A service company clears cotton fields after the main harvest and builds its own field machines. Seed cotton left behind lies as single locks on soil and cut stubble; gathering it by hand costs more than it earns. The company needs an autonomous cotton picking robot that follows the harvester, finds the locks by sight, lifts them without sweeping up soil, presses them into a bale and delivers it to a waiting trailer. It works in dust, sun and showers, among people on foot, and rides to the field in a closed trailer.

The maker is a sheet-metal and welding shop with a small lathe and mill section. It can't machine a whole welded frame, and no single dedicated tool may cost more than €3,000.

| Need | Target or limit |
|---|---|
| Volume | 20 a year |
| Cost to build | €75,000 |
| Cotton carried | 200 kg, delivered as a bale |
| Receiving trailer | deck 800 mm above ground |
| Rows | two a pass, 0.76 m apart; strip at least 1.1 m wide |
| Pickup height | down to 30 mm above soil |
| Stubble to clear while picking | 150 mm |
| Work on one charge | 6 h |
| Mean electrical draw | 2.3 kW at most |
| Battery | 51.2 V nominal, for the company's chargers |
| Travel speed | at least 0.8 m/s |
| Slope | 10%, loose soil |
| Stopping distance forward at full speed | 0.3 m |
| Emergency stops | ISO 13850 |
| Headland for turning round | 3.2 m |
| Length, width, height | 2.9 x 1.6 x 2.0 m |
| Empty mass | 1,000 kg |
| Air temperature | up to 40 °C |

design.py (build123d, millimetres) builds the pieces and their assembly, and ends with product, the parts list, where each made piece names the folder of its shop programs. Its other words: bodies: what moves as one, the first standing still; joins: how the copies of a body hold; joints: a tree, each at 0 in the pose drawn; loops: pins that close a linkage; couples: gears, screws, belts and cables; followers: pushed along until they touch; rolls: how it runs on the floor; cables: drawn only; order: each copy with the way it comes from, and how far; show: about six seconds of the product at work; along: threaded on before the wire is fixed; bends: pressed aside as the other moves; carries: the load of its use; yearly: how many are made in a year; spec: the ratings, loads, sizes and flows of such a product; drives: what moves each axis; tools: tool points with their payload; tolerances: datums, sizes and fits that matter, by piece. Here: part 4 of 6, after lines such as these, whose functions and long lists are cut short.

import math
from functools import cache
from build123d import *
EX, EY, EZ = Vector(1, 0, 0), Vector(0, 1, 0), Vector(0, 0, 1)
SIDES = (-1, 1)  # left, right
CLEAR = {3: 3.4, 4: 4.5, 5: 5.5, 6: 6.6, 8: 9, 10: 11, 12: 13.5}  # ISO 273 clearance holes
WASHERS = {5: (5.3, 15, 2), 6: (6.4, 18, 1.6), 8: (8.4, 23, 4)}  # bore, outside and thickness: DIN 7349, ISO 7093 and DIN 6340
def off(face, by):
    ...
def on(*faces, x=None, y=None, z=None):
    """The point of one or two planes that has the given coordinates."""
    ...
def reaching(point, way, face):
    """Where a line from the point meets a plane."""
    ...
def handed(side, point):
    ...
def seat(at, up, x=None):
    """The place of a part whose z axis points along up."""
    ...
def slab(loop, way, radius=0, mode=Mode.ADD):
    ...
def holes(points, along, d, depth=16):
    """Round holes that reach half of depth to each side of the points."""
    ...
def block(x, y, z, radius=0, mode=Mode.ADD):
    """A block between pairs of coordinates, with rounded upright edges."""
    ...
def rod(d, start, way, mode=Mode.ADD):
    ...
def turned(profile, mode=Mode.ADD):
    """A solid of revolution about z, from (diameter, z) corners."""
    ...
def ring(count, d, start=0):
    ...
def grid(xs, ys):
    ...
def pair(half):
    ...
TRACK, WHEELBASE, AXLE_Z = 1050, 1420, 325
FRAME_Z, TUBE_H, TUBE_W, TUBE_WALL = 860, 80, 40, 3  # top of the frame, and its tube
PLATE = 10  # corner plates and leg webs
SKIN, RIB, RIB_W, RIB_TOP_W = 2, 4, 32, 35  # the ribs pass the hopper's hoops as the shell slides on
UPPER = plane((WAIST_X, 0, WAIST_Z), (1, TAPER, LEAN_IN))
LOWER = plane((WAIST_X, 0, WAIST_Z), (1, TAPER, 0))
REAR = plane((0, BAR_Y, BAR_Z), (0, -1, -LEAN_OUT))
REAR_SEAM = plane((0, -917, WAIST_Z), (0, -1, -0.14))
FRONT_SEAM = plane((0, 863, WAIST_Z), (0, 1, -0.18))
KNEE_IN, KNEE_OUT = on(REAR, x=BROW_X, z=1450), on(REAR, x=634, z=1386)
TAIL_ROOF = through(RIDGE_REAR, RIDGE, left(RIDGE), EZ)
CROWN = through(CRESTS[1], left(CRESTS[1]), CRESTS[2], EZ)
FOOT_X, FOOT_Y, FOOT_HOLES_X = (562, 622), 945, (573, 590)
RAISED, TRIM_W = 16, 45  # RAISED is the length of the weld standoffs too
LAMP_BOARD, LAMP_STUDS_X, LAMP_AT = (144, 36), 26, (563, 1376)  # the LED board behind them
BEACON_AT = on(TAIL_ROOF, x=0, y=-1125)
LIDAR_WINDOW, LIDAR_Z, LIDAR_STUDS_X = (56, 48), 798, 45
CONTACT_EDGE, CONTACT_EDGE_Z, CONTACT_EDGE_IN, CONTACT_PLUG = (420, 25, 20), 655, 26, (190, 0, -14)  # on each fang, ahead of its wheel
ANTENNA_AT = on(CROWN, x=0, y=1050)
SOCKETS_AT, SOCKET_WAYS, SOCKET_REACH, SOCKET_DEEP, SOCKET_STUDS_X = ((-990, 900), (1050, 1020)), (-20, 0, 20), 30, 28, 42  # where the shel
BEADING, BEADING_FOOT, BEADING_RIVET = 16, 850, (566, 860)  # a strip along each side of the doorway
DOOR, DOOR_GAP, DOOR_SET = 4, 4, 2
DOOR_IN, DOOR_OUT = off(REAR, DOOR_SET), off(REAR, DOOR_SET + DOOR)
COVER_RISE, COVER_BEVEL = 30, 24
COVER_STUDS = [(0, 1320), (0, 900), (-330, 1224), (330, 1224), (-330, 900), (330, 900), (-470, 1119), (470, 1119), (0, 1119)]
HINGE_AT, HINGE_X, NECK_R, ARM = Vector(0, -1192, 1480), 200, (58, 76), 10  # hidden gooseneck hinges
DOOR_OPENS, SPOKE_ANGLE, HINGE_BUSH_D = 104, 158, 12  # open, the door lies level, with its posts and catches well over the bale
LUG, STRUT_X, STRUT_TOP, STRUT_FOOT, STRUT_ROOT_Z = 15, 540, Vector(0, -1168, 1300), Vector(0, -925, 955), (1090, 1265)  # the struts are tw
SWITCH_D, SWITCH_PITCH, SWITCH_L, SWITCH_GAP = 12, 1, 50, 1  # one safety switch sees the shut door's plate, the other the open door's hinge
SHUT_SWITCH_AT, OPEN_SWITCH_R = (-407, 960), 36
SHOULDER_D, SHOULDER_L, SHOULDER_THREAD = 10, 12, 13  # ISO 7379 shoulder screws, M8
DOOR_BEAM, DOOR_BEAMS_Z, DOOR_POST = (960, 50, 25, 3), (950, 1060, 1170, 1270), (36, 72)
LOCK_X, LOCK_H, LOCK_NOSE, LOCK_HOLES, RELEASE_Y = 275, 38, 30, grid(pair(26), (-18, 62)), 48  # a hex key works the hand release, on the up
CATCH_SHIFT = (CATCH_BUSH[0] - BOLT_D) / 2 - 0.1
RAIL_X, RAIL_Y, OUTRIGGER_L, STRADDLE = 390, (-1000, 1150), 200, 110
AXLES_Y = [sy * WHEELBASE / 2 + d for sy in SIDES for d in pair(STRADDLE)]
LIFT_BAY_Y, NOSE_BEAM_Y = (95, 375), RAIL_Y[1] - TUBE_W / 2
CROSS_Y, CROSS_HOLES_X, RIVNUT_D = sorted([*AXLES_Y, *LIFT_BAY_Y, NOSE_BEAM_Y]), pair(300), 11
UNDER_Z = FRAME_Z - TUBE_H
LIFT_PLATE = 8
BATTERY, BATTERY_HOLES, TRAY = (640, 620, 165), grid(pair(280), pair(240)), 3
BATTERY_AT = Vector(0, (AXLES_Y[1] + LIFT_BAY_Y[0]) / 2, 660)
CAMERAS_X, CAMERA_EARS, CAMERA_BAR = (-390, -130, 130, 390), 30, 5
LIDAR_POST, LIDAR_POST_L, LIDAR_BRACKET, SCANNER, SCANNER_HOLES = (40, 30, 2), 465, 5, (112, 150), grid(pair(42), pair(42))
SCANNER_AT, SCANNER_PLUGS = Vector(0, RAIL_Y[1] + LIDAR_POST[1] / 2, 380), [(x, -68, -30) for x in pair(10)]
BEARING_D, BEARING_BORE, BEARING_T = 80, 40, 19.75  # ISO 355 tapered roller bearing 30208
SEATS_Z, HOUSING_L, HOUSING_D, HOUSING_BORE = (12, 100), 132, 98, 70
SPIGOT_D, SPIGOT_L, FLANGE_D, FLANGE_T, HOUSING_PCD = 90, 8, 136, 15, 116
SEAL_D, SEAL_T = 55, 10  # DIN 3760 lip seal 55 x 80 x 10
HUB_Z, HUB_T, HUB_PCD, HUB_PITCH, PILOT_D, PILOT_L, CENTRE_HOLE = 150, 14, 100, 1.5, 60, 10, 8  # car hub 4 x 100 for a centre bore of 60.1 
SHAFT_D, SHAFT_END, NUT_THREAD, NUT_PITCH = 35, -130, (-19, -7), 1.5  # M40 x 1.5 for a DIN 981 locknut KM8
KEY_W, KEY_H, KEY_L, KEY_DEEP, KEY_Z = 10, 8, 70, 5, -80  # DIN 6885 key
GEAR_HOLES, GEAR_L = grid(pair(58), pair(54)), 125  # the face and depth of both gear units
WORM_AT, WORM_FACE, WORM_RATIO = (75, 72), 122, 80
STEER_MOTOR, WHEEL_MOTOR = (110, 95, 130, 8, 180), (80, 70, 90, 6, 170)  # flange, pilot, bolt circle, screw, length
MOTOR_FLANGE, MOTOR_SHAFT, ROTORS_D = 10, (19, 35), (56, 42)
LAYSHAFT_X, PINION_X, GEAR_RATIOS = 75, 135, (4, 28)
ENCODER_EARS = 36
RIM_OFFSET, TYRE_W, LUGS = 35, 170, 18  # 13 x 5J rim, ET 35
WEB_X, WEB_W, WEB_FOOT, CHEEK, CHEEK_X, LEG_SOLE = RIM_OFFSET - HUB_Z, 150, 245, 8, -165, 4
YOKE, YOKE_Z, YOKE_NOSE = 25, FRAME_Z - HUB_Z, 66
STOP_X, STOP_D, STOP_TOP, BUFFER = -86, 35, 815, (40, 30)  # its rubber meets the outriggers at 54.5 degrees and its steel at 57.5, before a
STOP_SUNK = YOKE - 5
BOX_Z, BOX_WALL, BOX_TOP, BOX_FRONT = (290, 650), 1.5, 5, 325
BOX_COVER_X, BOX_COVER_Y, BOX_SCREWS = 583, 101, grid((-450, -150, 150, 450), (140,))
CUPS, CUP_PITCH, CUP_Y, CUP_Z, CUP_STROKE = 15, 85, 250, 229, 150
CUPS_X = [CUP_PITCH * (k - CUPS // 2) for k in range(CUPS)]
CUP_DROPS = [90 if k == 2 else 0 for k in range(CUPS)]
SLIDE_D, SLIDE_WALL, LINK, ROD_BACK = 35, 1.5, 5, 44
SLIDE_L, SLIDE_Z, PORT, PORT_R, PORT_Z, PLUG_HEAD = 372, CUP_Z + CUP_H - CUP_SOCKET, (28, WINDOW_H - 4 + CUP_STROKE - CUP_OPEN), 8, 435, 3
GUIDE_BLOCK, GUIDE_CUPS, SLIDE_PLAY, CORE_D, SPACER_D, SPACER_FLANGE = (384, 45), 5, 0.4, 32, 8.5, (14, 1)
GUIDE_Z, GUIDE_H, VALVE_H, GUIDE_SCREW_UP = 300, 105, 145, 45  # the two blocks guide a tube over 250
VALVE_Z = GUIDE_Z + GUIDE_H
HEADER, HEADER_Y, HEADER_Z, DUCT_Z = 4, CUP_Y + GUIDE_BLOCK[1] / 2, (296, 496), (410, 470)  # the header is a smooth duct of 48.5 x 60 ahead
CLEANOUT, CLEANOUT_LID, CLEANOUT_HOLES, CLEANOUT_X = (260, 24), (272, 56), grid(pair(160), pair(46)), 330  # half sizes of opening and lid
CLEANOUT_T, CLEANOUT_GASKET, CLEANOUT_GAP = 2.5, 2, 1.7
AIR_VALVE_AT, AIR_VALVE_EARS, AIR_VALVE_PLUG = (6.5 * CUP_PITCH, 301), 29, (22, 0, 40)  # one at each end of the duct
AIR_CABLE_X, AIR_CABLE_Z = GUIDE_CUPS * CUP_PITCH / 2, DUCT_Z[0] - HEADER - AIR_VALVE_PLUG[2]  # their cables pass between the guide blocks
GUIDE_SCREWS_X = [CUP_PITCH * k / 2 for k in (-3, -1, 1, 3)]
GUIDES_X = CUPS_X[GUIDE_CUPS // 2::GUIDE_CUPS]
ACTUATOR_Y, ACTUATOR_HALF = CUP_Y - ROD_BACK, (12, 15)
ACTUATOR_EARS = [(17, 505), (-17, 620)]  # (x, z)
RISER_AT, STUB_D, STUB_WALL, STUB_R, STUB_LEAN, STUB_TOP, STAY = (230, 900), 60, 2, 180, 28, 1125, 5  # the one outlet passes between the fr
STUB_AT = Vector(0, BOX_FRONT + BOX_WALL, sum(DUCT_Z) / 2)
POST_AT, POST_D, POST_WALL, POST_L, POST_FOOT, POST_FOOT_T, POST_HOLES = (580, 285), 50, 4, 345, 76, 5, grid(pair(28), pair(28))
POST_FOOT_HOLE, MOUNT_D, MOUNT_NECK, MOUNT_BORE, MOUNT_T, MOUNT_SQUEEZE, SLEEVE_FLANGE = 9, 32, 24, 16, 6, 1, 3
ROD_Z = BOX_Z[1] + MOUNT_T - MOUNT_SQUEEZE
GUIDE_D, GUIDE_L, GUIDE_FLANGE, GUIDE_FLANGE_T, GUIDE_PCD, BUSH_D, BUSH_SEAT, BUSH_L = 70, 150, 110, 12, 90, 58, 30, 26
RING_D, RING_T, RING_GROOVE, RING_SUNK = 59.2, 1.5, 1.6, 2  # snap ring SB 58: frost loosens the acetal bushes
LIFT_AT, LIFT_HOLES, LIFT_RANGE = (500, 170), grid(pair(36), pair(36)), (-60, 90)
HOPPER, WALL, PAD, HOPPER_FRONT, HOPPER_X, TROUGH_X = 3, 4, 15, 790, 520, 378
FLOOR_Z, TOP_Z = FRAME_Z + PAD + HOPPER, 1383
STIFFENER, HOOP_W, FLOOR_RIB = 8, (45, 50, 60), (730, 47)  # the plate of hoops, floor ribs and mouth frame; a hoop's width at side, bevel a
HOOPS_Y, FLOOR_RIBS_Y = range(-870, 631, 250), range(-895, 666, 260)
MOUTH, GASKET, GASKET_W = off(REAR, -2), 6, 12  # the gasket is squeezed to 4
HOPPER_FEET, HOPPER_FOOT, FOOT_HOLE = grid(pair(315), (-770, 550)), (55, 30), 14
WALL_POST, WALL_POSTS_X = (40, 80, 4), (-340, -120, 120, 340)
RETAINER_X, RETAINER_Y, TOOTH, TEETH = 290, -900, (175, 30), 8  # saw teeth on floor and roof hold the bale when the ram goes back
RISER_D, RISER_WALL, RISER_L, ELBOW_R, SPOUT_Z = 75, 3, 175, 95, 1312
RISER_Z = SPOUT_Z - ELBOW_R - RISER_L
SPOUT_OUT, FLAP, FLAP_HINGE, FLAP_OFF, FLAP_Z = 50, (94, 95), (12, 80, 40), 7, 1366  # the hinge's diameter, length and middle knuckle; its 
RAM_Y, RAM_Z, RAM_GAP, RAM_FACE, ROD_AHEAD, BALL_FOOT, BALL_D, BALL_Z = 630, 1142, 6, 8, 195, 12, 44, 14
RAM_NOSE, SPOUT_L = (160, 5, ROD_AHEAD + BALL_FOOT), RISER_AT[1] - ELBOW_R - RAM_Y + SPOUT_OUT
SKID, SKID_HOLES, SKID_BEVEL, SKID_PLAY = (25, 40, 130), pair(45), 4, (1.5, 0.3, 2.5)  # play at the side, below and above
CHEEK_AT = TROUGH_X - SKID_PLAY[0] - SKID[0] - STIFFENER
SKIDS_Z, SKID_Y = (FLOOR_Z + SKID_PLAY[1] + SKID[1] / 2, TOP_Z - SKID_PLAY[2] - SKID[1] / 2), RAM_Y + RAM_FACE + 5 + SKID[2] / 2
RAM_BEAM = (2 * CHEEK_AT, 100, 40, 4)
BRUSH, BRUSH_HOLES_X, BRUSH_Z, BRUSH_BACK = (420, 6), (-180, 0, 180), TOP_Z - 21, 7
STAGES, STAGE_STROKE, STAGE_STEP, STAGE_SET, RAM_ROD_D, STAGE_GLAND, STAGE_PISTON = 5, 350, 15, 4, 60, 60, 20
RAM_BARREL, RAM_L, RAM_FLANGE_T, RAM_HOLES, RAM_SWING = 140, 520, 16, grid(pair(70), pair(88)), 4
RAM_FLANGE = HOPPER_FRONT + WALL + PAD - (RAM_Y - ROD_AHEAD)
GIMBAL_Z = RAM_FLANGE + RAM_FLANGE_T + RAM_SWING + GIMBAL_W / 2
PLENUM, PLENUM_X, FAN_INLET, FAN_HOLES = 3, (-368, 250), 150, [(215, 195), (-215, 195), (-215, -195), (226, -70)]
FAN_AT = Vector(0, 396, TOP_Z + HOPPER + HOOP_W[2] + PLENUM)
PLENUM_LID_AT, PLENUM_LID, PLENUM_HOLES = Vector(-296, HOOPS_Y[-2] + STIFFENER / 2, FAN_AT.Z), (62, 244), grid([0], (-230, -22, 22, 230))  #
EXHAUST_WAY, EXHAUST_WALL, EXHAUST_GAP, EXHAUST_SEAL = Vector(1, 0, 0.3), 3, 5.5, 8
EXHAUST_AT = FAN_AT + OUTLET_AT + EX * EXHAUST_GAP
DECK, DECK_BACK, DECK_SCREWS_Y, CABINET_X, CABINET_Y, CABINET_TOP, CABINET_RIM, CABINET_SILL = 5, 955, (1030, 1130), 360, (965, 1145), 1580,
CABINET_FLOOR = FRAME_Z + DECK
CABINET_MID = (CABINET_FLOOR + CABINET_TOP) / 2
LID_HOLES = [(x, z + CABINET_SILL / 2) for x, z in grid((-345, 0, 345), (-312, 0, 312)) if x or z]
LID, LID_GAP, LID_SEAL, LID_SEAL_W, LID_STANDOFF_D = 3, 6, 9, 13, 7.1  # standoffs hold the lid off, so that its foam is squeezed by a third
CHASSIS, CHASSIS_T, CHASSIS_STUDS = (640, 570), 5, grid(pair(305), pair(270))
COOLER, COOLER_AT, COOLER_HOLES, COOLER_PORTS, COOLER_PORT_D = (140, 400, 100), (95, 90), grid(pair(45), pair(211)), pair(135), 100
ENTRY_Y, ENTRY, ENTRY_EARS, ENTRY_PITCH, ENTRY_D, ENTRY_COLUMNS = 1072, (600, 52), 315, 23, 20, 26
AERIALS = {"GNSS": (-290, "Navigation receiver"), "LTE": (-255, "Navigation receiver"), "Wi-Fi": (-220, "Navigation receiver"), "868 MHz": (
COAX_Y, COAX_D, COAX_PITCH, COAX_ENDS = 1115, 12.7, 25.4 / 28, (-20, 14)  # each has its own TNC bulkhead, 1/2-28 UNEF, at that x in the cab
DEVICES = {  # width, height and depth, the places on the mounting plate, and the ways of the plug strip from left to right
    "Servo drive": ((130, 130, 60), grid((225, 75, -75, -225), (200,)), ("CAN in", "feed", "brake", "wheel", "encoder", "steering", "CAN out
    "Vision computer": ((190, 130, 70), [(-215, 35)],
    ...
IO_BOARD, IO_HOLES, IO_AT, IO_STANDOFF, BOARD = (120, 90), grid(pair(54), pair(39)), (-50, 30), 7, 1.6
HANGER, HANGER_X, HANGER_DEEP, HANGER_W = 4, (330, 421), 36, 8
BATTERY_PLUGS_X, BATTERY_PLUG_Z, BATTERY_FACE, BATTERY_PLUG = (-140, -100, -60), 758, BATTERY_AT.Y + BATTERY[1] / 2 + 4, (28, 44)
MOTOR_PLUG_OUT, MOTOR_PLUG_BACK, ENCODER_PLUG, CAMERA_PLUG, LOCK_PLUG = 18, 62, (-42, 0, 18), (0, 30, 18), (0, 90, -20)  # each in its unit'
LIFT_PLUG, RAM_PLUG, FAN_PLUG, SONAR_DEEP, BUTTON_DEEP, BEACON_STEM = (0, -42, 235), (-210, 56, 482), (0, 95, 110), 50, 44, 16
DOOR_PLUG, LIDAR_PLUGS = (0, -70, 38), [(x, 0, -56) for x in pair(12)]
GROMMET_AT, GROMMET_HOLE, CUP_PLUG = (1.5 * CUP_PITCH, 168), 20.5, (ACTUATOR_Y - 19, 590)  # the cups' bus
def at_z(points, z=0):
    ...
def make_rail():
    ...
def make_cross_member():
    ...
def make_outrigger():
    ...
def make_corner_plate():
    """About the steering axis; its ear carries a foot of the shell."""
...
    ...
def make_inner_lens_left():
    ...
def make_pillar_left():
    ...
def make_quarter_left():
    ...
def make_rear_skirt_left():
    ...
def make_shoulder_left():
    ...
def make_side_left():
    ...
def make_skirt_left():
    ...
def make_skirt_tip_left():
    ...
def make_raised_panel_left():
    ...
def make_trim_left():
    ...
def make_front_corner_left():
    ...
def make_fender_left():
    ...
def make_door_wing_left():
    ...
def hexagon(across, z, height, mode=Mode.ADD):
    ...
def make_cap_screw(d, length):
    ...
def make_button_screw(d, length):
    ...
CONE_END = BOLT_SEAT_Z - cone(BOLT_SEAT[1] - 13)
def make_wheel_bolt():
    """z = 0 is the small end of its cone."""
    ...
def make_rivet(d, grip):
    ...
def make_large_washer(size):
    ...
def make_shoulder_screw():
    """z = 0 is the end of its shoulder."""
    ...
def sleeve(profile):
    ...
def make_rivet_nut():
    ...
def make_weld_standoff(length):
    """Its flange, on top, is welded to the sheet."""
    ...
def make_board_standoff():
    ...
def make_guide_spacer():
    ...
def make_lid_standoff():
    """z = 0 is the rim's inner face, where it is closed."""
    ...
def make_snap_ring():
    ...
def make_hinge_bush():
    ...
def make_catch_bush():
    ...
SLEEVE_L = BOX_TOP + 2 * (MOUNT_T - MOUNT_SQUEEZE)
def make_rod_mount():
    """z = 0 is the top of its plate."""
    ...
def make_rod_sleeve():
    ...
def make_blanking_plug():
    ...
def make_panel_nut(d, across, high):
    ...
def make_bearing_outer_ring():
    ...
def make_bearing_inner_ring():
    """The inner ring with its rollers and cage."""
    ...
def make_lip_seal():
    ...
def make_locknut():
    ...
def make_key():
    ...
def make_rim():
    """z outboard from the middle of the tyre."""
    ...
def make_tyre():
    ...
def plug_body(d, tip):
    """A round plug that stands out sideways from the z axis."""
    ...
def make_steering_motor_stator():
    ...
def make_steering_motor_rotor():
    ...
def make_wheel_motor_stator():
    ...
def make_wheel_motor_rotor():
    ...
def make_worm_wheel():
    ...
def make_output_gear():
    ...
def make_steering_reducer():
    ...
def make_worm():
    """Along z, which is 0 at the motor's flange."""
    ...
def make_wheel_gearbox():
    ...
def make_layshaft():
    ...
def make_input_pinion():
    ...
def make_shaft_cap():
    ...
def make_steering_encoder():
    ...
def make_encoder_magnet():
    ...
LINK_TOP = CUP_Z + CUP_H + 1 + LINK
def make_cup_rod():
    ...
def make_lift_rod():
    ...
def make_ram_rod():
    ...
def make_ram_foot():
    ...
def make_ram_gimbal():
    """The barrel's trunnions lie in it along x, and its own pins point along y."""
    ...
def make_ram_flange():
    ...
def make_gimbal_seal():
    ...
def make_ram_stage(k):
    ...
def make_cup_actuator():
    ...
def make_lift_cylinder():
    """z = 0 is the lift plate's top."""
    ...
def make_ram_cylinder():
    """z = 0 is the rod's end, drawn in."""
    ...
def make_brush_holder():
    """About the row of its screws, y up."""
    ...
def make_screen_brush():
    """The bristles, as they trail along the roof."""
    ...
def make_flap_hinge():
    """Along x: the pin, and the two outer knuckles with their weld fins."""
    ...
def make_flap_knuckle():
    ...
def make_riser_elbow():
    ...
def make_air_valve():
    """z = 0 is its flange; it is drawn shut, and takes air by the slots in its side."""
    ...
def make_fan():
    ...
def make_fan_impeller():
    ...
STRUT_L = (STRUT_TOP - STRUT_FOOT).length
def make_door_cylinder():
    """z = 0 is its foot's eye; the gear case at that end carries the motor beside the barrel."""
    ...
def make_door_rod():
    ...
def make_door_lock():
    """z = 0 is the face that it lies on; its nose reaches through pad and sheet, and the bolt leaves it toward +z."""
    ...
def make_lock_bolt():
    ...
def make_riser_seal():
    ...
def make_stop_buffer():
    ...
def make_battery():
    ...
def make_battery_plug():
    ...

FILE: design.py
def make_device(name):
    """A cased unit on two ears, with fins in front and its plugs along the lower edge."""
    w, h, d = DEVICES[name][0]
    with BuildPart() as part:
        block(pair(w / 2), pair(h / 2), (0, d), 3)
        block(pair(12), pair(h / 2 + 15), (0, 3), 4)
        holes([(0, y, 0) for y in pair(h / 2 + 8)], EZ, CLEAR[5])
        with Locations((0, 14, d)):
            with GridLocations(10, 0, w // 10 - 1, 1):
                Box(5, h - 40, 16, mode=Mode.SUBTRACT)
        block(pair(w / 2 - 3), (2 - h / 2, 22 - h / 2), (d, d + 10))
    return part.part


def make_cable_entry_plate():
    with BuildPart() as part:
        block(pair(ENTRY_EARS + 10), pair(ENTRY[1] / 2 + 8), (0, 6), 8)
        holes(at_z(ENTRY_HOLES), EZ, ENTRY_D)
        holes([(x, 0, 0) for x in pair(ENTRY_EARS)], EZ, CLEAR[5])
    return part.part


def make_grommet(bore, hole, sheet):
    return sleeve([(bore, 3), (hole + 5.5, 3), (hole + 5.5, 0), (hole, 0), (hole, -sheet), (hole + 2.5, -sheet), (hole - 0.5, -sheet - 3), (bore, -sheet - 3)])


def make_heat_exchanger():
    """z = 0 is the cabinet's wall; the inner air passes two ports in it, the outer air two grilles."""
    w, h, d = COOLER
    with BuildPart() as part:
        block(pair(w / 2), pair(h / 2), (0, d), 4)
        block(pair(w / 2), pair(h / 2 + 22), (0, 3), 4)
        holes(at_z(COOLER_HOLES), EZ, CLEAR[6])
        with Locations(*[(0, y, d) for y in COOLER_PORTS]):
            with GridLocations(0, 12, 1, 8):
                Box(w - 30, 6, 8, mode=Mode.SUBTRACT)
    return part.part


def make_socket_block():
    """z = 0 is the skin's inner face; each way runs through from a socket below to one on top."""
    with BuildPart() as part:
        block(pair(32), pair(18), (RAISED - 2 * SOCKET_DEEP, -RAISED), 3)
        block(pair(SOCKET_STUDS_X + 8), pair(9), (-RAISED - 4, -RAISED), 5)
        for x in SOCKET_WAYS:
            rod(14, (x, -SOCKET_REACH, -SOCKET_DEEP), EY * 2 * SOCKET_REACH)
        holes([(x, 0, -RAISED) for x in pair(SOCKET_STUDS_X)], EZ, CLEAR[6])
    return part.part

def make_contact_edge():
    length, wide, high = CONTACT_EDGE
    with BuildPart() as part:
        slab([(-length / 2, y, z) for y, z in ((-wide / 2, 0), (wide / 2, 0), (wide / 2, high / 2), (wide / 5, high), (-wide / 5, high), (-wide / 2, high / 2))], EX * length)
        rod(12, CONTACT_PLUG, EZ * high)
    return part.part


def make_antenna():
    return sleeve([(0, -BEACON_STEM), (20, -BEACON_STEM), (20, 0), (100, 0), (100, 8), (90, 16), (60, 20), (0, 20)])


def make_coax_bulkhead():
    with BuildPart() as part:
        turned([(0, COAX_ENDS[0]), (11, COAX_ENDS[0]), (11, -10), (COAX_D, -10), (COAX_D, 0), (11, 0), (11, COAX_ENDS[1]), (0, COAX_ENDS[1])])
        hexagon(17, 0, 4)
    return part.part


def make_door_switch():
    """z = 0 is its sensing face."""
    return sleeve([(0, 0), (SWITCH_D, 0), (SWITCH_D, SWITCH_L - 10), (10, SWITCH_L - 10), (10, SWITCH_L), (0, SWITCH_L)])


def panel_switch(head):
    turned([*head, (30, 7), (30, 0), (22, 0), (22, -18), (20, -18), (20, -BUTTON_DEEP), (0, -BUTTON_DEEP)])


def make_key_switch():
    with BuildPart() as part:
        panel_switch([(0, 14), (22, 14), (24, 8)])
        block(pair(1), pair(4), (6, 14), mode=Mode.SUBTRACT)
    return part.part


def make_reset_button():
    with BuildPart() as part:
        panel_switch([(0, 10), (23, 10), (24, 8)])
    return part.part


def make_camera():
    with BuildPart() as part:
        block(pair(CAMERA_EARS + 6), pair(8), (0, 4), 4)
        block(pair(22), pair(19), (0, 32), 4)
        rod(28, EZ * 32, EZ * 18)
        plug_body(10, CAMERA_PLUG)
        holes([(x, 0, 0) for x in pair(CAMERA_EARS)], EZ, CLEAR[4])
    return part.part


def make_lidar():
    """z = 0 is the skin's inner face; its window looks along +z."""
    w, h = LIDAR_WINDOW
    with BuildPart() as part:
        block(pair(w / 2 - 0.5), pair(h / 2 - 0.5), (-1, SKIN), 8)
        block(pair(34), pair(28), (-46, -1), 5)
        block(pair(LIDAR_STUDS_X + 8), pair(9), (-RAISED - 4, -RAISED), 5)
        block(pair(w / 2 - 6), pair(h / 2 - 6), (SKIN - 1, SKIN), 4, Mode.SUBTRACT)  # the pane lies back in its bezel
        for tip in LIDAR_PLUGS:
            rod(12, tip, EZ * 10)
        holes([(x, 0, -RAISED) for x in pair(LIDAR_STUDS_X)], EZ, CLEAR[6])
    return part.part


def make_safety_lidar():
    """It hangs from z = 0; the cone is its window."""
    wide, high = SCANNER
    with BuildPart() as part:
        block(pair(wide / 2), pair(wide / 2), (50 - high, 0), 14)
        turned([(0, 50 - high), (84, 50 - high), (100, 6 - high), (104, 6 - high), (104, -high), (0, -high)])
        for tip in SCANNER_PLUGS:
            rod(14, tip, EY * 14)
        for x, y in SCANNER_HOLES:
            rod(6, (x, y, 0), -EZ * 14, Mode.SUBTRACT)
    return part.part


def make_ultrasonic_sensor():
    return sleeve([(0, 4), (22, 4), (22, 0), (18, 0), (18, -40), (12, -40), (12, -SONAR_DEEP), (0, -SONAR_DEEP)])


def make_emergency_stop_button():
    with BuildPart() as part:
        panel_switch([(0, 35), (24, 35), (24, 34), (26, 34), (26, 36), (34, 35), (40, 30), (40, 22), (26, 18), (26, 8)])
    return part.part


def make_beacon():
    ribs = [(d, z + dz) for z in range(12, 48, 6) for d, dz in ((90, 0), (87, 3))]
    return sleeve([(0, -BEACON_STEM), (20, -BEACON_STEM), (20, 0), (92, 0), (92, 9), *ribs, (89, 48), (87, 52), (80, 54), (0, 55)])

# ---------------------------------------------------------------- places

FLIP = Rot(180, 0, 0)
CORNERS = {"rear left": (-1, -1), "rear right": (1, -1), "front left": (-1, 1), "front right": (1, 1)}
LEGS = [Pos(sx * TRACK / 2, sy * WHEELBASE / 2) * Rot(0, 0, 90 - 90 * sx) for sx, sy in CORNERS.values()]
STEER_SEATS = [leg * seat(EZ * FRAME_Z, -EZ, -EX) for leg in LEGS]
WHEEL_SEATS = [leg * seat((WEB_X, 0, AXLE_Z), EX, EZ) for leg in LEGS]
CARTRIDGES = STEER_SEATS + WHEEL_SEATS
UNITS = [place * Pos(0, 0, -PLATE) * FLIP for place in CARTRIDGES]
STEER_UNITS, WHEEL_UNITS = UNITS[:4], UNITS[4:]
STEER_MOTORS = [unit * seat((WORM_AT[0], WORM_FACE, WORM_AT[1]), EY, -EX) for unit in STEER_UNITS]
WHEEL_MOTORS = [unit * Pos(PINION_X, 0, GEAR_L) for unit in WHEEL_UNITS]
BEARINGS = [place * at for place in CARTRIDGES for at in (Pos(0, 0, SEATS_Z[0]) * FLIP, Pos(0, 0, SEATS_Z[1]))]
OUTRIGGERS = grid(SIDES, sorted([*AXLES_Y, *LIFT_BAY_Y]))
HANGERS = grid(SIDES, sorted([*AXLES_Y[1::2], *LIFT_BAY_Y]))  # none behind the legs, where the motor cables swing; there the looms are tied to the rails
TRAY_SCREWS, BAR_SCREWS = grid(CROSS_HOLES_X, (AXLES_Y[1], LIFT_BAY_Y[0])), grid(CROSS_HOLES_X, [NOSE_BEAM_Y])
CAMERAS = [Pos(x, NOSE_BEAM_Y, UNDER_Z - CAMERA_BAR) * FLIP for x in CAMERAS_X]
POSTS, LIFTS = sided([POST_AT]), sided([LIFT_AT])
GUIDES, VALVES = ([seat((x, CUP_Y, z), -EZ, -EX) for x in GUIDES_X] for z in (GUIDE_Z, VALVE_Z))
GUIDE_SCREWS = [seat((x + dx, HEADER_Y - GUIDE_BLOCK[1], z + GUIDE_SCREW_UP), EY) for z in (GUIDE_Z, VALVE_Z) for x in GUIDES_X for dx in GUIDE_SCREWS_X]
AIR_VALVES = [seat((x, y, DUCT_Z[0] - HEADER), -EZ, EX * -x) for x, y in sided([AIR_VALVE_AT])]
GROMMETS = [Pos(*GROMMET_AT, BOX_Z[1]), *[seat((x, HEADER_Y, AIR_CABLE_Z), -EY) for x in pair(AIR_CABLE_X)]]
RAM, BRUSH_SEAT, FAN = seat((0, RAM_Y - ROD_AHEAD, RAM_Z), EY, EX), seat((0, RAM_Y + RAM_FACE, BRUSH_Z), EY, -EX), Pos(FAN_AT)
SPOUT_LIP = Vector(SPOUT_OUT - FLAP_OFF, FLAP_Z - SPOUT_Z - RISER_D / 2)  # behind and below the flap's hinge
FLAP_UP = math.degrees(math.atan2(SPOUT_LIP.X, SPOUT_LIP.Y) + math.asin(FLAP_OFF / SPOUT_LIP.length))
FLAP_SEAT, PLENUM_SEAT = Pos(RISER_AT[0], RAM_Y - FLAP_OFF, FLAP_Z), Pos(PLENUM_LID_AT)
LOCKS = [seat((x, y, z), EZ * up, EX * up) for y, z, up in zip(BOLTS_Y, (FRAME_Z, TOP_Z + HOPPER + PAD), (1, -1)) for x in pair(LOCK_X)]
CATCHES = [seat((x, y, z), EZ, -EY) for y, z in zip(BOLTS_Y, CATCHES_Z) for x in pair(LOCK_X)]
HINGES = [seat(HINGE_AT + EX * side * HINGE_X, EX * side) for side in SIDES]
STRUT_TOPS, STRUT_FEET = ([seat(at + EX * side * STRUT_X, EX * side, REAR[0]) for side in SIDES] for at in (STRUT_TOP, STRUT_FOOT))
STRUTS = [seat(STRUT_FOOT + EX * side * (STRUT_X + LUG + SHOULDER_L / 2), STRUT_TOP - STRUT_FOOT, EX) for side in SIDES]
DOOR_SWITCHES = [seat(reaching(rear(*SHUT_SWITCH_AT, MOUTH), REAR[0], off(DOOR_IN, -SWITCH_GAP)), -REAR[0]),
                 seat(HINGE_AT + Vector(HINGE_X, *swung(OPEN_SWITCH_R, SPOKE_ANGLE - DOOR_OPENS)), -EX)]
SWITCH_NUTS = [DOOR_SWITCHES[0] * Pos(0, 0, DOOR_IN[1] - MOUTH[1] - SWITCH_GAP + STIFFENER), DOOR_SWITCHES[1] * Pos(0, 0, LUG)]
DOOR_STUDS = [seat(rear(x, z, DOOR_IN), REAR[0]) for x, z in COVER_STUDS]
PANEL_SEATS = [seat(p, handed(side, UPPER[0])) for side in SIDES for p in panel_studs(side)]
LAMPS = [seat(handed(side, rear(*LAMP_AT)), REAR[0], handed(side, KNEE_OUT - KNEE_IN)) for side in SIDES]
LIDAR, SAFETY_LIDAR = seat(rear(0, LIDAR_Z), REAR[0], EX), Pos(SCANNER_AT)
SOCKETS = [seat(handed(side, on(LOWER, y=y, z=z)), handed(side, LOWER[0]), EZ.cross(handed(side, LOWER[0]))) for y, z in SOCKETS_AT for side in SIDES]
EXHAUST_SEATS = [seat(p, UPPER[0]) for p in EXHAUST_SCREWS]
BUTTONS = [button_place(side, front) for front in (False, True) for side in SIDES]
BEACON, ANTENNA = seat(BEACON_AT, TAIL_ROOF[0]), seat(ANTENNA_AT, CROWN[0])
CABINET = seat((0, CABINET_Y[0], CABINET_MID), EY, -EX)
CABINET_FRONT = CABINET * Pos(0, 0, CABINET_Y[1] - CABINET_Y[0])
BULKHEADS = [Pos(x, COAX_Y, CABINET_TOP + SKIN) for x, _ in AERIALS.values()]
LID_Z = WALL + LID_GAP
GUIDE_ENDS = [seat((x, y, UNDER_Z - LIFT_PLATE + z), out) for z, out in ((0, -EZ), (GUIDE_L, EZ)) for x, y in POSTS][1:]
MOUNTING = CABINET * Pos(0, CABINET_SILL / 2, RAISED + CHASSIS_T)
COOLER_SEAT = seat((-CABINET_X - SKIN, CABINET_Y[0] + COOLER_AT[0], CABINET_MID + COOLER_AT[1]), -EX, -EY)
RIB_SEATS = [seat(p, seam[0] * toward) for seam, toward in ((REAR_SEAM, 1), (FRONT_SEAM, -1)) for p in rib_bolts(seam)]
FEET = [(side * x, end * (FOOT_Y - 22)) for end in SIDES for side in SIDES for x in FOOT_HOLES_X]


def spread(places, points, z=0):
    return [place * Pos(x, y, z) for place in places for x, y in points]


def lifted(places, z, flip=False):
    return [place * Pos(0, 0, z) * (FLIP if flip else Pos()) for place in places]


def level(points, z, flip=False):
    return lifted([Pos(x, y) for x, y in points], z, flip)


def copies(piece, places):
    return [place * piece for place in places]


def cups_at(y, z):
    return [Pos(x, y, z - drop) for x, drop in zip(CUPS_X, CUP_DROPS)]


def devices_at(name):
    return spread([MOUNTING], DEVICES[name][1])


if __name__ == "__main__":
    assembly = Compound(children=[
        *copies(make_rail(), [Pos(side * RAIL_X, sum(RAIL_Y) / 2, FRAME_Z - TUBE_H / 2) * Rot(0, 0, 90) for side in SIDES]),  # Rail
        *copies(make_cross_member(), level(grid([0], CROSS_Y), FRAME_Z - TUBE_H / 2)),  # Cross member
        *copies(make_outrigger(), [Pos(side * (RAIL_X + (TUBE_W + OUTRIGGER_L) / 2), y, FRAME_Z - TUBE_H / 2) for side, y in OUTRIGGERS]),  # Outrigger
        *copies(make_corner_plate(), [seat(leg.position + EZ * (FRAME_Z + PLATE / 2), EZ * sx * sy, EX * sx) for leg, (sx, sy) in zip(LEGS, CORNERS.values())]),  # Corner plate
        *copies(make_lift_plate(), [seat((x, y, UNDER_Z - LIFT_PLATE / 2), EZ * side, EX * side) for side, (x, y) in zip(SIDES, POSTS)]),  # Lift plate
        *copies(make_cable_hanger(), [seat((side * sum(HANGER_X) / 2, y, UNDER_Z), -EY, EX) for side, y in HANGERS]),  # Cable hanger
        Pos(0, 0, UNDER_Z) * make_cable_tray(),  # Cable tray-1
        *copies(make_hopper_lug(), level(HOPPER_FEET, FRAME_Z)),  # Hopper lug
        *copies(make_rivet_nut(), level(DECK_SCREWS, FRAME_Z) + level(TRAY_SCREWS + BAR_SCREWS, UNDER_Z, True) + spread([FAN], FAN_HOLES)),  # Rivet nut
        *copies(make_bearing_housing(), CARTRIDGES),  # Bearing housing
        *copies(make_bearing_outer_ring(), BEARINGS),  # Bearing outer ring
        *copies(make_bearing_inner_ring(), BEARINGS),  # Bearing inner ring
        *copies(make_lip_seal(), lifted(CARTRIDGES, HOUSING_L - SEAL_T)),  # Lip seal
        *copies(make_spindle(), CARTRIDGES),  # Spindle
        *copies(make_seal_ring(), lifted(CARTRIDGES, SHOULDER_Z)),  # Seal ring
        *copies(make_locknut(), lifted(CARTRIDGES, SEATS_Z[0] - BEARING_T, True)),  # Locknut
        *copies(make_key(), lifted(CARTRIDGES, KEY_Z)),  # Key
        *copies(make_cap_screw(10, 25), spread(CARTRIDGES, ring(6, HOUSING_PCD), FLANGE_T)),  # Housing screw
        *copies(make_cap_screw(10, 25), spread(CARTRIDGES, GEAR_HOLES)),  # Gearbox screw
        *copies(make_steering_reducer(), STEER_UNITS),  # Steering reducer
        *copies(make_worm_wheel(), STEER_UNITS),  # Worm wheel
        *copies(make_worm(), STEER_MOTORS),  # Worm
        *copies(make_steering_motor_stator(), STEER_MOTORS),  # Steering motor stator
        *copies(make_steering_motor_rotor(), STEER_MOTORS),  # Steering motor rotor
        *copies(make_cap_screw(8, 20), spread(STEER_MOTORS, ring(4, STEER_MOTOR[2], 45), MOTOR_FLANGE)),  # Steering motor screw
        *copies(make_encoder_magnet(), lifted(STEER_SEATS, SHAFT_END, True)),  # Encoder magnet
        *copies(make_steering_encoder(), lifted(STEER_UNITS, GEAR_L)),  # Steering encoder
        *copies(make_cap_screw(5, 12), spread(STEER_UNITS, grid([0], pair(ENCODER_EARS)), GEAR_L + 4)),  # Encoder screw
        *copies(make_yoke(), lifted(LEGS, YOKE_Z)),  # Yoke
        *copies(make_leg_web(), WHEEL_SEATS),  # Leg web
        *copies(make_leg_cheek(), spread(LEGS, grid([0], pair((WEB_W + CHEEK) / 2)), AXLE_Z)),  # Leg cheek
        *copies(make_leg_sole(), lifted(LEGS, WEB_FOOT)),  # Leg sole
        *copies(make_stop_post(), spread(LEGS, [(STOP_X, 0)], YOKE_Z - STOP_SUNK)),  # Stop post
        *copies(make_stop_buffer(), spread(LEGS, [(STOP_X, 0)], STOP_TOP - BUFFER[1])),  # Stop buffer
        *copies(make_cap_screw(12, 40), spread(STEER_SEATS, ring(4, HUB_PCD, 45), HUB_Z + YOKE)),  # Yoke screw
        *copies(make_wheel_gearbox(), WHEEL_UNITS),  # Wheel gearbox
        *copies(make_output_gear(), WHEEL_UNITS),  # Output gear
        *copies(make_layshaft(), spread(WHEEL_UNITS, [(LAYSHAFT_X, 0)])),  # Layshaft
        *copies(make_input_pinion(), WHEEL_MOTORS),  # Input pinion
        *copies(make_shaft_cap(), lifted(WHEEL_UNITS, GEAR_L + 14)),  # Shaft cap
        *copies(make_wheel_motor_stator(), WHEEL_MOTORS),  # Wheel motor stator
        *copies(make_wheel_motor_rotor(), WHEEL_MOTORS),  # Wheel motor rotor
        *copies(make_cap_screw(6, 20), spread(WHEEL_MOTORS, ring(4, WHEEL_MOTOR[2], 45), MOTOR_FLANGE)),  # Wheel motor screw
        *copies(make_rim(), lifted(WHEEL_SEATS, HUB_Z - RIM_OFFSET)),  # Rim
        *copies(make_tyre(), [seat(leg.position + EZ * AXLE_Z, -EX, -EZ) for leg in LEGS]),  # Tyre
        *copies(make_wheel_bolt(), spread(WHEEL_SEATS, ring(4, HUB_PCD, 45), HUB_Z + CONE_END)),  # Wheel bolt, thread lock
        Pos(BATTERY_AT) * make_battery_tray(),  # Battery tray-1
        Pos(BATTERY_AT) * make_battery(),  # Battery-1
        *copies(make_battery_plug(), [seat((x, BATTERY_FACE, BATTERY_PLUG_Z), EY) for x in BATTERY_PLUGS_X]),  # Battery plug
        *copies(make_cap_screw(8, 16), level(shifted(BATTERY_HOLES, tuple(BATTERY_AT)), BATTERY_AT.Z - TRAY, True)),  # Battery screw
        *copies(make_cap_screw(8, 16), level(TRAY_SCREWS, UNDER_Z - TRAY, True) + level(BAR_SCREWS, UNDER_Z - CAMERA_BAR, True)),  # Under screw
        *copies(make_cap_screw(8, 16), level(DECK_SCREWS, CABINET_FLOOR)),  # Frame screw
        Pos(0, NOSE_BEAM_Y, UNDER_Z) * make_camera_bar(),  # Camera bar-1
        seat(SCANNER_AT + EZ * (LIDAR_BRACKET + LIDAR_POST_L / 2), EY, EZ) * make_lidar_post(),  # Lidar post-1
        SAFETY_LIDAR * make_lidar_bracket(),  # Lidar bracket-1
        SAFETY_LIDAR * make_safety_lidar(),  # Safety lidar-1
        *copies(make_cap_screw(6, 16), spread([SAFETY_LIDAR], SCANNER_HOLES, LIDAR_BRACKET)),  # Bracket screw
        *copies(make_camera(), CAMERAS),  # Camera
        *copies(make_cap_screw(4, 8), spread(CAMERAS, grid(pair(CAMERA_EARS), [0]), 4)),  # Camera screw
        *copies(make_post_guide(), level(POSTS, UNDER_Z)),  # Post guide
        *copies(make_post_bush(), lifted(GUIDE_ENDS, -BUSH_SEAT)),  # Post bush
        *copies(make_snap_ring(), lifted(GUIDE_ENDS, -RING_SUNK - RING_T)),  # Snap ring
        *copies(make_lift_cylinder(), level(LIFTS, UNDER_Z)),  # Lift cylinder
        *copies(make_lift_rod(), level(LIFTS, ROD_Z)),  # Lift rod
        *copies(make_cap_screw(8, 20), spread(level(POSTS, UNDER_Z), ring(4, GUIDE_PCD, 45), GUIDE_FLANGE_T) + spread(level(LIFTS, UNDER_Z), LIFT_HOLES, 10)),  # Lift screw
        *copies(make_rod_mount(), level(LIFTS, BOX_Z[1])),  # Rod mount
        *copies(make_rod_sleeve(), level(LIFTS, ROD_Z)),  # Rod sleeve
        *copies(make_cap_screw(12, 35), level(LIFTS, ROD_Z - SLEEVE_L - SLEEVE_FLANGE, True) + lifted([RAM], -BALL_FOOT - PAD, True)),  # Rod screw
        Pos() * make_pickup_shell(),  # Pickup shell-1
        Pos(0, 0, BOX_Z[1]) * make_pickup_top(),  # Pickup top-1
        Pos(0, HEADER_Y, 0) * make_header_wall(),  # Header wall-1
        Pos(0, 0, DUCT_Z[0] - HEADER) * make_header_floor(),  # Header floor-1
        Pos(0, 0, DUCT_Z[1]) * make_header_roof(),  # Header roof-1
        Pos(0, ACTUATOR_Y + ACTUATOR_HALF[1], 0) * make_actuator_plate(),  # Actuator plate-1
        Pos(STUB_AT) * make_riser_stub(),  # Riser stub-1
        Pos(STUB_AT) * make_stub_stay(),  # Stub stay-1
        *copies(make_cleanout_gasket(), CLEANOUTS),  # Cleanout gasket
        *copies(make_cleanout_lid(), lifted(CLEANOUTS, CLEANOUT_GAP)),  # Cleanout lid
        *copies(make_button_screw(6, 12), spread(CLEANOUTS, CLEANOUT_HOLES, CLEANOUT_GAP + CLEANOUT_T)),  # Cleanout screw
        *copies(make_air_valve(), AIR_VALVES),  # Air valve
        *copies(make_cap_screw(4, 8), spread(AIR_VALVES, grid(pair(AIR_VALVE_EARS), [0]), 4)),  # Air valve screw
        *copies(make_post_foot(), level(POSTS, BOX_Z[1])),  # Post foot
        *copies(make_lift_post(), level(POSTS, BOX_Z[1] + 2)),  # Lift post
        *copies(make_large_washer(5), spread(level(POSTS, BOX_Z[1]), POST_HOLES, POST_FOOT_T)),  # Post washer
        *copies(make_cap_screw(5, 12), spread(level(POSTS, BOX_Z[1]), POST_HOLES, POST_FOOT_T + WASHERS[5][2])),  # Post screw
        *copies(make_grommet(11, GROMMET_HOLE, BOX_TOP), GROMMETS),  # Grommet
        *copies(make_guide_block(), GUIDES),  # Guide block
        *copies(make_valve_block(), VALVES),  # Valve block
        *copies(make_guide_spacer(), GUIDE_SCREWS),  # Guide spacer
        *copies(make_cap_screw(4, 50), lifted(GUIDE_SCREWS, -SPACER_FLANGE[1], True)),  # Guide screw
        *copies(make_cup_actuator(), level(grid(CUPS_X, [ACTUATOR_Y]), 0)),  # Cup actuator
        *copies(make_cup_rod(), cups_at(ACTUATOR_Y, LINK_TOP)),  # Cup rod
        *copies(make_cap_screw(4, 8), [seat((x + dx, ACTUATOR_Y + ACTUATOR_HALF[1] - 4, z), -EY) for x in CUPS_X for dx, z in ACTUATOR_EARS]),  # Actuator screw
        *copies(make_slide_tube(), cups_at(CUP_Y, SLIDE_Z)),  # Slide tube
        *copies(make_tube_plug(), cups_at(CUP_Y, SLIDE_Z + SLIDE_L)),  # Tube plug
        *copies(make_link(), cups_at(CUP_Y, LINK_TOP - LINK)),  # Link
        *copies(make_button_screw(6, 12), lifted(cups_at(ACTUATOR_Y, LINK_TOP - LINK), 0, True)),  # Link screw
        *copies(make_cup(), cups_at(CUP_Y, CUP_Z)),  # Cup
        Pos() * make_pickup_cover(),  # Pickup cover-1
        *copies(make_button_screw(5, 8), level(BOX_SCREWS, BOX_Z[1] + BOX_WALL)),  # Pickup cover screw
        Pos() * make_hopper_trough(),  # Hopper trough-1
        Pos() * make_hopper_top(),  # Hopper top-1
        Pos() * make_hopper_front(),  # Hopper front-1
        Pos() * make_mouth_frame(),  # Mouth frame-1
        Pos() * make_mouth_sill(),  # Mouth sill-1
        *copies(make_hoop(), level(grid([0], HOOPS_Y), 0)),  # Hoop
        *copies(make_hoop_leg(), [seat((0, y + 1.5 * STIFFENER, 0), EZ, EX * side) for side in SIDES for y in HOOPS_Y]),  # Hoop leg
        *copies(make_floor_rib(), level(grid([0], FLOOR_RIBS_Y), FLOOR_Z - HOPPER)),  # Floor rib
        *copies(make_hopper_foot(), level(HOPPER_FEET, FRAME_Z)),  # Hopper foot
        *copies(make_large_washer(8), level(HOPPER_FEET, FRAME_Z - PLATE, True)),  # Hopper washer
        *copies(make_cap_screw(8, 25), level(HOPPER_FEET, FRAME_Z - PLATE - WASHERS[8][2], True)),  # Hopper screw
        *copies(make_retainer(), [seat((x, RETAINER_Y, z), EZ * up, EX * up) for z, up in ((FLOOR_Z, 1), (TOP_Z, -1)) for x in pair(RETAINER_X)]),  # Retainer
        *copies(make_floor_pad(), LOCKS[:2]),  # Floor pad
        *copies(make_roof_pad(), [LOCKS[2] * Pos(0, 0, PAD) * Rot(0, 180, 0), LOCKS[3]]),  # Roof pad

        *copies(make_wall_post(), [seat((x, HOPPER_FRONT + WALL + WALL_POST[1] / 2, (FLOOR_Z + TOP_Z) / 2), EY, EZ) for x in WALL_POSTS_X]),  # Wall post
        RAM * Pos(0, 0, RAM_FLANGE - PAD) * make_ram_pad(),  # Ram pad-1
        Pos(*RISER_AT, RISER_Z) * make_riser(),  # Riser-1
        seat((RISER_AT[0], RISER_AT[1] - ELBOW_R, SPOUT_Z), -EY) * make_spout(),  # Spout-1
        Pos(*RISER_AT, RISER_Z + RISER_L) * make_riser_elbow(),  # Riser elbow-1
        Pos(*RISER_AT, RISER_Z) * make_riser_seal(),  # Riser seal-1
        Pos(0, RAM_Y, 0) * make_ram_face(),  # Ram face-1
        RAM * Pos(0, 0, -BALL_FOOT) * make_ram_nose(),  # Ram nose-1
        RAM * Pos(0, 0, -BALL_FOOT) * make_ram_cap(),  # Ram cap-1
        FLAP_SEAT * make_flap_hinge(),  # Flap hinge-1
        FLAP_SEAT * Rot(-FLAP_UP, 0, 0) * make_flap_knuckle(),  # Flap knuckle-1
        FLAP_SEAT * Rot(-FLAP_UP, 0, 0) * make_inlet_flap(),  # Inlet flap-1
        *copies(make_ram_beam(), [Pos(0, RAM_Y + RAM_FACE + RAM_BEAM[1] / 2, RAM_Z + z) for z in pair((RAM_NOSE[0] + RAM_BEAM[2]) / 2)]),  # Ram beam
        *copies(make_ram_cheek(), [Pos(x, 0, 0) for x in pair(CHEEK_AT + STIFFENER / 2)]),  # Ram cheek
        *copies(make_ram_skid(), [seat((side * (CHEEK_AT + STIFFENER + SKID[0] / 2), SKID_Y, z), EZ, EX * side) for side in SIDES for z in SKIDS_Z]),  # Ram skid
        *copies(make_button_screw(6, 25), [seat((side * CHEEK_AT, SKID_Y + y, z), EX * -side) for side in SIDES for z in SKIDS_Z for y in SKID_HOLES]),  # Skid screw
        BRUSH_SEAT * make_brush_holder(),  # Brush holder-1
        BRUSH_SEAT * make_screen_brush(),  # Screen brush-1
        *copies(make_cap_screw(5, 12), spread([BRUSH_SEAT], grid(BRUSH_HOLES_X, [0]), BRUSH[1])),  # Brush screw
        RAM * Pos(0, 0, RAM_FLANGE) * make_ram_flange(),  # Ram flange-1
        RAM * Pos(0, 0, RAM_FLANGE) * make_gimbal_seal(),  # Gimbal seal-1
        RAM * Pos(0, 0, GIMBAL_Z) * make_ram_gimbal(),  # Ram gimbal-1
        RAM * make_ram_cylinder(),  # Ram cylinder-1
        RAM * Pos(0, 0, 1 * STAGE_SET) * make_ram_stage(1),  # Ram stage A-1
        RAM * Pos(0, 0, 2 * STAGE_SET) * make_ram_stage(2),  # Ram stage B-1
        RAM * Pos(0, 0, 3 * STAGE_SET) * make_ram_stage(3),  # Ram stage C-1
        RAM * Pos(0, 0, 4 * STAGE_SET) * make_ram_stage(4),  # Ram stage D-1
        RAM * make_ram_rod(),  # Ram rod-1
        RAM * make_ram_foot(),  # Ram foot-1
        *copies(make_cap_screw(10, 30), spread([RAM], RAM_HOLES, RAM_FLANGE + RAM_FLANGE_T)),  # Ram screw
        Pos(0, 0, FAN_AT.Z - PLENUM) * make_plenum(),  # Plenum-1
        PLENUM_SEAT * make_plenum_gasket(),  # Plenum gasket-1
        PLENUM_SEAT * Pos(0, 0, CLEANOUT_GAP) * make_plenum_lid(),  # Plenum lid-1
        *copies(make_button_screw(6, 12), spread([PLENUM_SEAT], PLENUM_HOLES, CLEANOUT_GAP + PLENUM)),  # Plenum screw
        FAN * make_fan(),  # Fan-1
        FAN * make_fan_impeller(),  # Fan impeller-1
        *copies(make_cap_screw(8, 16), spread([FAN], FAN_HOLES, 4)),  # Fan screw, thread lock
        Pos() * make_exhaust_duct(),  # Exhaust duct-1
        seat(EXHAUST_AT, -EX, EY) * make_exhaust_seal(),  # Exhaust seal-1
        *copies(make_large_washer(6), lifted(EXHAUST_SEATS, SKIN + EXHAUST_WALL)),  # Exhaust washer
        *copies(make_button_screw(6, 12), lifted(EXHAUST_SEATS, SKIN + EXHAUST_WALL + WASHERS[6][2])),  # Exhaust screw
        Pos() * make_door_gasket(),  # Door gasket-1
        *copies(make_hinge_bracket(), [Pos(HINGE_AT + EX * (side * (HINGE_X - LUG / 2) - LUG / 2)) for side in SIDES]),  # Hinge bracket
        *copies(make_strut_bracket(), [Pos(STRUT_FOOT + EX * x) for x in pair(STRUT_X + LUG / 2)]),  # Strut bracket
        *copies(make_door_switch(), DOOR_SWITCHES),  # Door switch
        *copies(make_panel_nut(SWITCH_D, 17, 4), SWITCH_NUTS),  # Switch nut
        *copies(make_door_lock(), LOCKS),  # Door lock
        *copies(make_lock_bolt(), LOCKS),  # Lock bolt
        *copies(make_cap_screw(8, 50), lifted(spread(LOCKS, LOCK_HOLES), -LOCK_H, True)),  # Lock screw
        Pos() * make_door_plate(),  # Door plate-1
        *copies(make_door_beam(), [seat(rear(0, z, off(DOOR_OUT, DOOR_BEAM[2] / 2)), REAR[0], EX) for z in DOOR_BEAMS_Z]),  # Door beam
        *copies(make_door_post(), [Pos(x, 0, 0) for x in pair(LOCK_X)]),  # Door post
        *copies(make_hinge_arm(), [Pos(HINGE_AT + EX * (side * (HINGE_X + SHOULDER_L / 2) - ARM / 2)) for side in SIDES]),  # Hinge arm
        *copies(make_hinge_bush(), lifted(HINGES, (SHOULDER_L - ARM) / 2)),  # Hinge bush
        *copies(make_strut_lug(), STRUT_TOPS),  # Strut lug
        *copies(make_catch(), CATCHES),  # Catch
        *copies(make_catch_bush(), spread(CATCHES, [(CATCH_SHIFT, 0)])),  # Catch bush
        *copies(make_shoulder_screw(), HINGES + lifted(STRUT_FEET + STRUT_TOPS, LUG)),  # Shoulder screw
        *copies(make_door_cylinder(), STRUTS),  # Door cylinder
        *copies(make_door_rod(), STRUTS),  # Door rod
        *copies(make_hinge_bush(), [strut * seat((-ARM / 2, 0, z), EX) for strut in STRUTS for z in (0, STRUT_L)]),  # Eye bush
        Pos() * make_door_cover(),  # Door cover-1
        Pos() * make_door_wing_left(),  # Door wing left-1
        Pos() * make_door_wing_right(),  # Door wing right-1
        *copies(make_weld_standoff(COVER_RISE), lifted(DOOR_STUDS, DOOR)),  # Door standoff
        *copies(make_button_screw(6, 16), lifted(DOOR_STUDS, 0, True)),  # Door screw
        Pos(0, 0, FRAME_Z) * make_cabinet_deck(),  # Cabinet deck-1
        CABINET * Rot(0, 180, 0) * make_cabinet_body(),  # Cabinet body-1
        CABINET_FRONT * make_cabinet_rim(),  # Cabinet rim-1
        CABINET_FRONT * Pos(0, 0, WALL) * make_cabinet_seal(),  # Cabinet seal-1
        CABINET_FRONT * Pos(0, 0, LID_Z) * make_cabinet_lid(),  # Cabinet lid-1
        *copies(make_lid_standoff(), spread([CABINET_FRONT], LID_HOLES)),  # Lid standoff
        *copies(make_button_screw(5, 8), spread([CABINET_FRONT], LID_HOLES, LID_Z + LID)),  # Lid screw
        MOUNTING * Pos(0, 0, -CHASSIS_T) * make_mounting_plate(),  # Mounting plate-1
        *copies(make_button_screw(6, 12), spread([MOUNTING], CHASSIS_STUDS)),  # Mounting screw
        *copies(make_device("Servo drive"), devices_at("Servo drive")),  # Servo drive
        *copies(make_device("Vision computer"), devices_at("Vision computer")),  # Vision computer
        *copies(make_device("Fan drive"), devices_at("Fan drive")),  # Fan drive
        *copies(make_device("Safety relay"), devices_at("Safety relay")),  # Safety relay
        *copies(make_device("Contactor"), devices_at("Contactor")),  # Contactor
        *copies(make_device("Fuse box"), devices_at("Fuse box")),  # Fuse box
        *copies(make_device("Converter"), devices_at("Converter")),  # Converter
        *copies(make_device("Cylinder drive"), devices_at("Cylinder drive")),  # Cylinder drive
        *copies(make_device("Ram drive"), devices_at("Ram drive")),  # Ram drive
        *copies(make_device("Control converter"), devices_at("Control converter")),  # Control converter
        *copies(make_device("Navigation receiver"), devices_at("Navigation receiver")),  # Navigation receiver
        *copies(make_device("Remote stop receiver"), devices_at("Remote stop receiver")),  # Remote stop receiver
        *copies(make_cap_screw(5, 8), spread([MOUNTING], DEVICE_SCREWS, 3)),  # Device screw, thread lock
        *copies(make_board_standoff(), spread([MOUNTING], shifted(IO_HOLES, IO_AT), -CHASSIS_T)),  # Board standoff
        MOUNTING * Pos(*IO_AT, IO_STANDOFF) * make_io_board(),  # IO board-1
        *copies(make_cap_screw(3, 8), spread([MOUNTING], shifted(IO_HOLES, IO_AT), IO_STANDOFF + BOARD)),  # Board screw
        Pos(0, ENTRY_Y, FRAME_Z) * FLIP * make_cable_entry_plate(),  # Cable entry plate-1
        *copies(make_cap_screw(5, 12), level(grid(pair(ENTRY_EARS), [ENTRY_Y]), FRAME_Z - 6, True)),  # Entry screw
        *copies(make_coax_bulkhead(), BULKHEADS),  # Coax bulkhead
        *copies(make_panel_nut(COAX_D, 16, 3), lifted(BULKHEADS, -SKIN, True)),  # Bulkhead nut
        COOLER_SEAT * make_heat_exchanger(),  # Heat exchanger-1
        *copies(make_button_screw(6, 12), spread([COOLER_SEAT], COOLER_HOLES, 3)),  # Exchanger screw
        Pos() * make_tail_rib(),  # Tail rib-1
        Pos() * make_tail_roof(),  # Tail roof-1
        Pos() * make_brow(),  # Brow-1
        Pos() * make_rear_bar(),  # Rear bar-1
        Pos() * make_rear_rib(),  # Rear rib-1
        Pos() * make_front_rib(),  # Front rib-1
        Pos() * make_roof(),  # Roof-1
        Pos() * make_fan_hatch_gasket(),  # Fan hatch gasket-1
        Pos() * make_fan_hatch(),  # Fan hatch-1
        *copies(make_button_screw(6, 12), lifted(FAN_HATCH_SEATS, 2 * SKIN + CLEANOUT_GAP)),  # Hatch screw
        *copies(make_blanking_plug(), RELEASE_SEATS),  # Release plug
        Pos() * make_nose_rib(),  # Nose rib-1
        Pos() * make_nose(),  # Nose-1
        Pos() * make_service_cover(),  # Service cover-1
        *copies(make_blanking_plug(), ACCESS_SEATS),  # Blanking plug
        *copies(make_beading(), [BEADING_PLANE.location * Rot(0, turn, 0) for turn in (180, 0)]),  # Beading
        *copies(make_rivet(3, 2 * SKIN), lifted([seat(handed(side, rear(*BEADING_RIVET)), REAR[0]) for side in SIDES], 2 * SKIN)),  # Beading rivet
        *copies(make_rivet(4, SKIN), lifted(RIVET_SEATS, SKIN)),  # Roof rivet
        Pos() * make_pillar_left(),  # Pillar left-1
        Pos() * make_pillar_right(),  # Pillar right-1
        Pos() * make_quarter_left(),  # Quarter left-1
        Pos() * make_quarter_right(),  # Quarter right-1
        Pos() * make_rear_skirt_left(),  # Rear skirt left-1
        Pos() * make_rear_skirt_right(),  # Rear skirt right-1
        Pos() * make_outer_lens_left(),  # Outer lens left-1
        Pos() * make_outer_lens_right(),  # Outer lens right-1
        Pos() * make_middle_lens_left(),  # Middle lens left-1
        Pos() * make_middle_lens_right(),  # Middle lens right-1
        Pos() * make_inner_lens_left(),  # Inner lens left-1
        Pos() * make_inner_lens_right(),  # Inner lens right-1
        Pos() * make_shoulder_left(),  # Shoulder left-1
        Pos() * make_shoulder_right(),  # Shoulder right-1
        Pos() * make_side_left(),  # Side left-1
        Pos() * make_side_right(),  # Side right-1
        Pos() * make_skirt_left(),  # Skirt left-1
        Pos() * make_skirt_right(),  # Skirt right-1
        Pos() * make_skirt_tip_left(),  # Skirt tip left-1
        Pos() * make_skirt_tip_right(),  # Skirt tip right-1
        Pos() * make_raised_panel_left(),  # Raised panel left-1
        Pos() * make_raised_panel_right(),  # Raised panel right-1
        Pos() * make_trim_left(),  # Trim left-1
        Pos() * make_trim_right(),  # Trim right-1
        Pos() * make_front_corner_left(),  # Front corner left-1
        Pos() * make_front_corner_right(),  # Front corner right-1
        Pos() * make_fender_left(),  # Fender left-1
        Pos() * make_fender_right(),  # Fender right-1
        *copies(make_weld_standoff(RAISED), lifted(PANEL_SEATS, SKIN) + lifted(spread([MOUNTING], CHASSIS_STUDS), -CHASSIS_T, True)
                + spread(LAMPS, grid(pair(LAMP_STUDS_X), [0]), -RAISED) + spread(SOCKETS, grid(pair(SOCKET_STUDS_X), [0]), -RAISED)
                + spread([LIDAR], grid(pair(LIDAR_STUDS_X), [0]), -RAISED)),  # Weld standoff
        *copies(make_button_screw(6, 12), lifted(PANEL_SEATS, 0, True)),  # Panel screw
        *copies(make_lamp_board(), lifted(LAMPS, -RAISED - BOARD)),  # Lamp board
        *copies(make_button_screw(6, 12), spread(lifted(LAMPS, -RAISED - BOARD, True), grid(pair(LAMP_STUDS_X), [0]))),  # Lamp screw
        LIDAR * make_lidar(),  # Lidar-1
        *copies(make_button_screw(6, 12), spread(lifted([LIDAR], -RAISED - 4, True), grid(pair(LIDAR_STUDS_X), [0]))),  # Lidar screw
        *copies(make_socket_block(), SOCKETS),  # Socket block
        *copies(make_button_screw(6, 12), spread(lifted(SOCKETS, -RAISED - 4, True), grid(pair(SOCKET_STUDS_X), [0]))),  # Socket screw
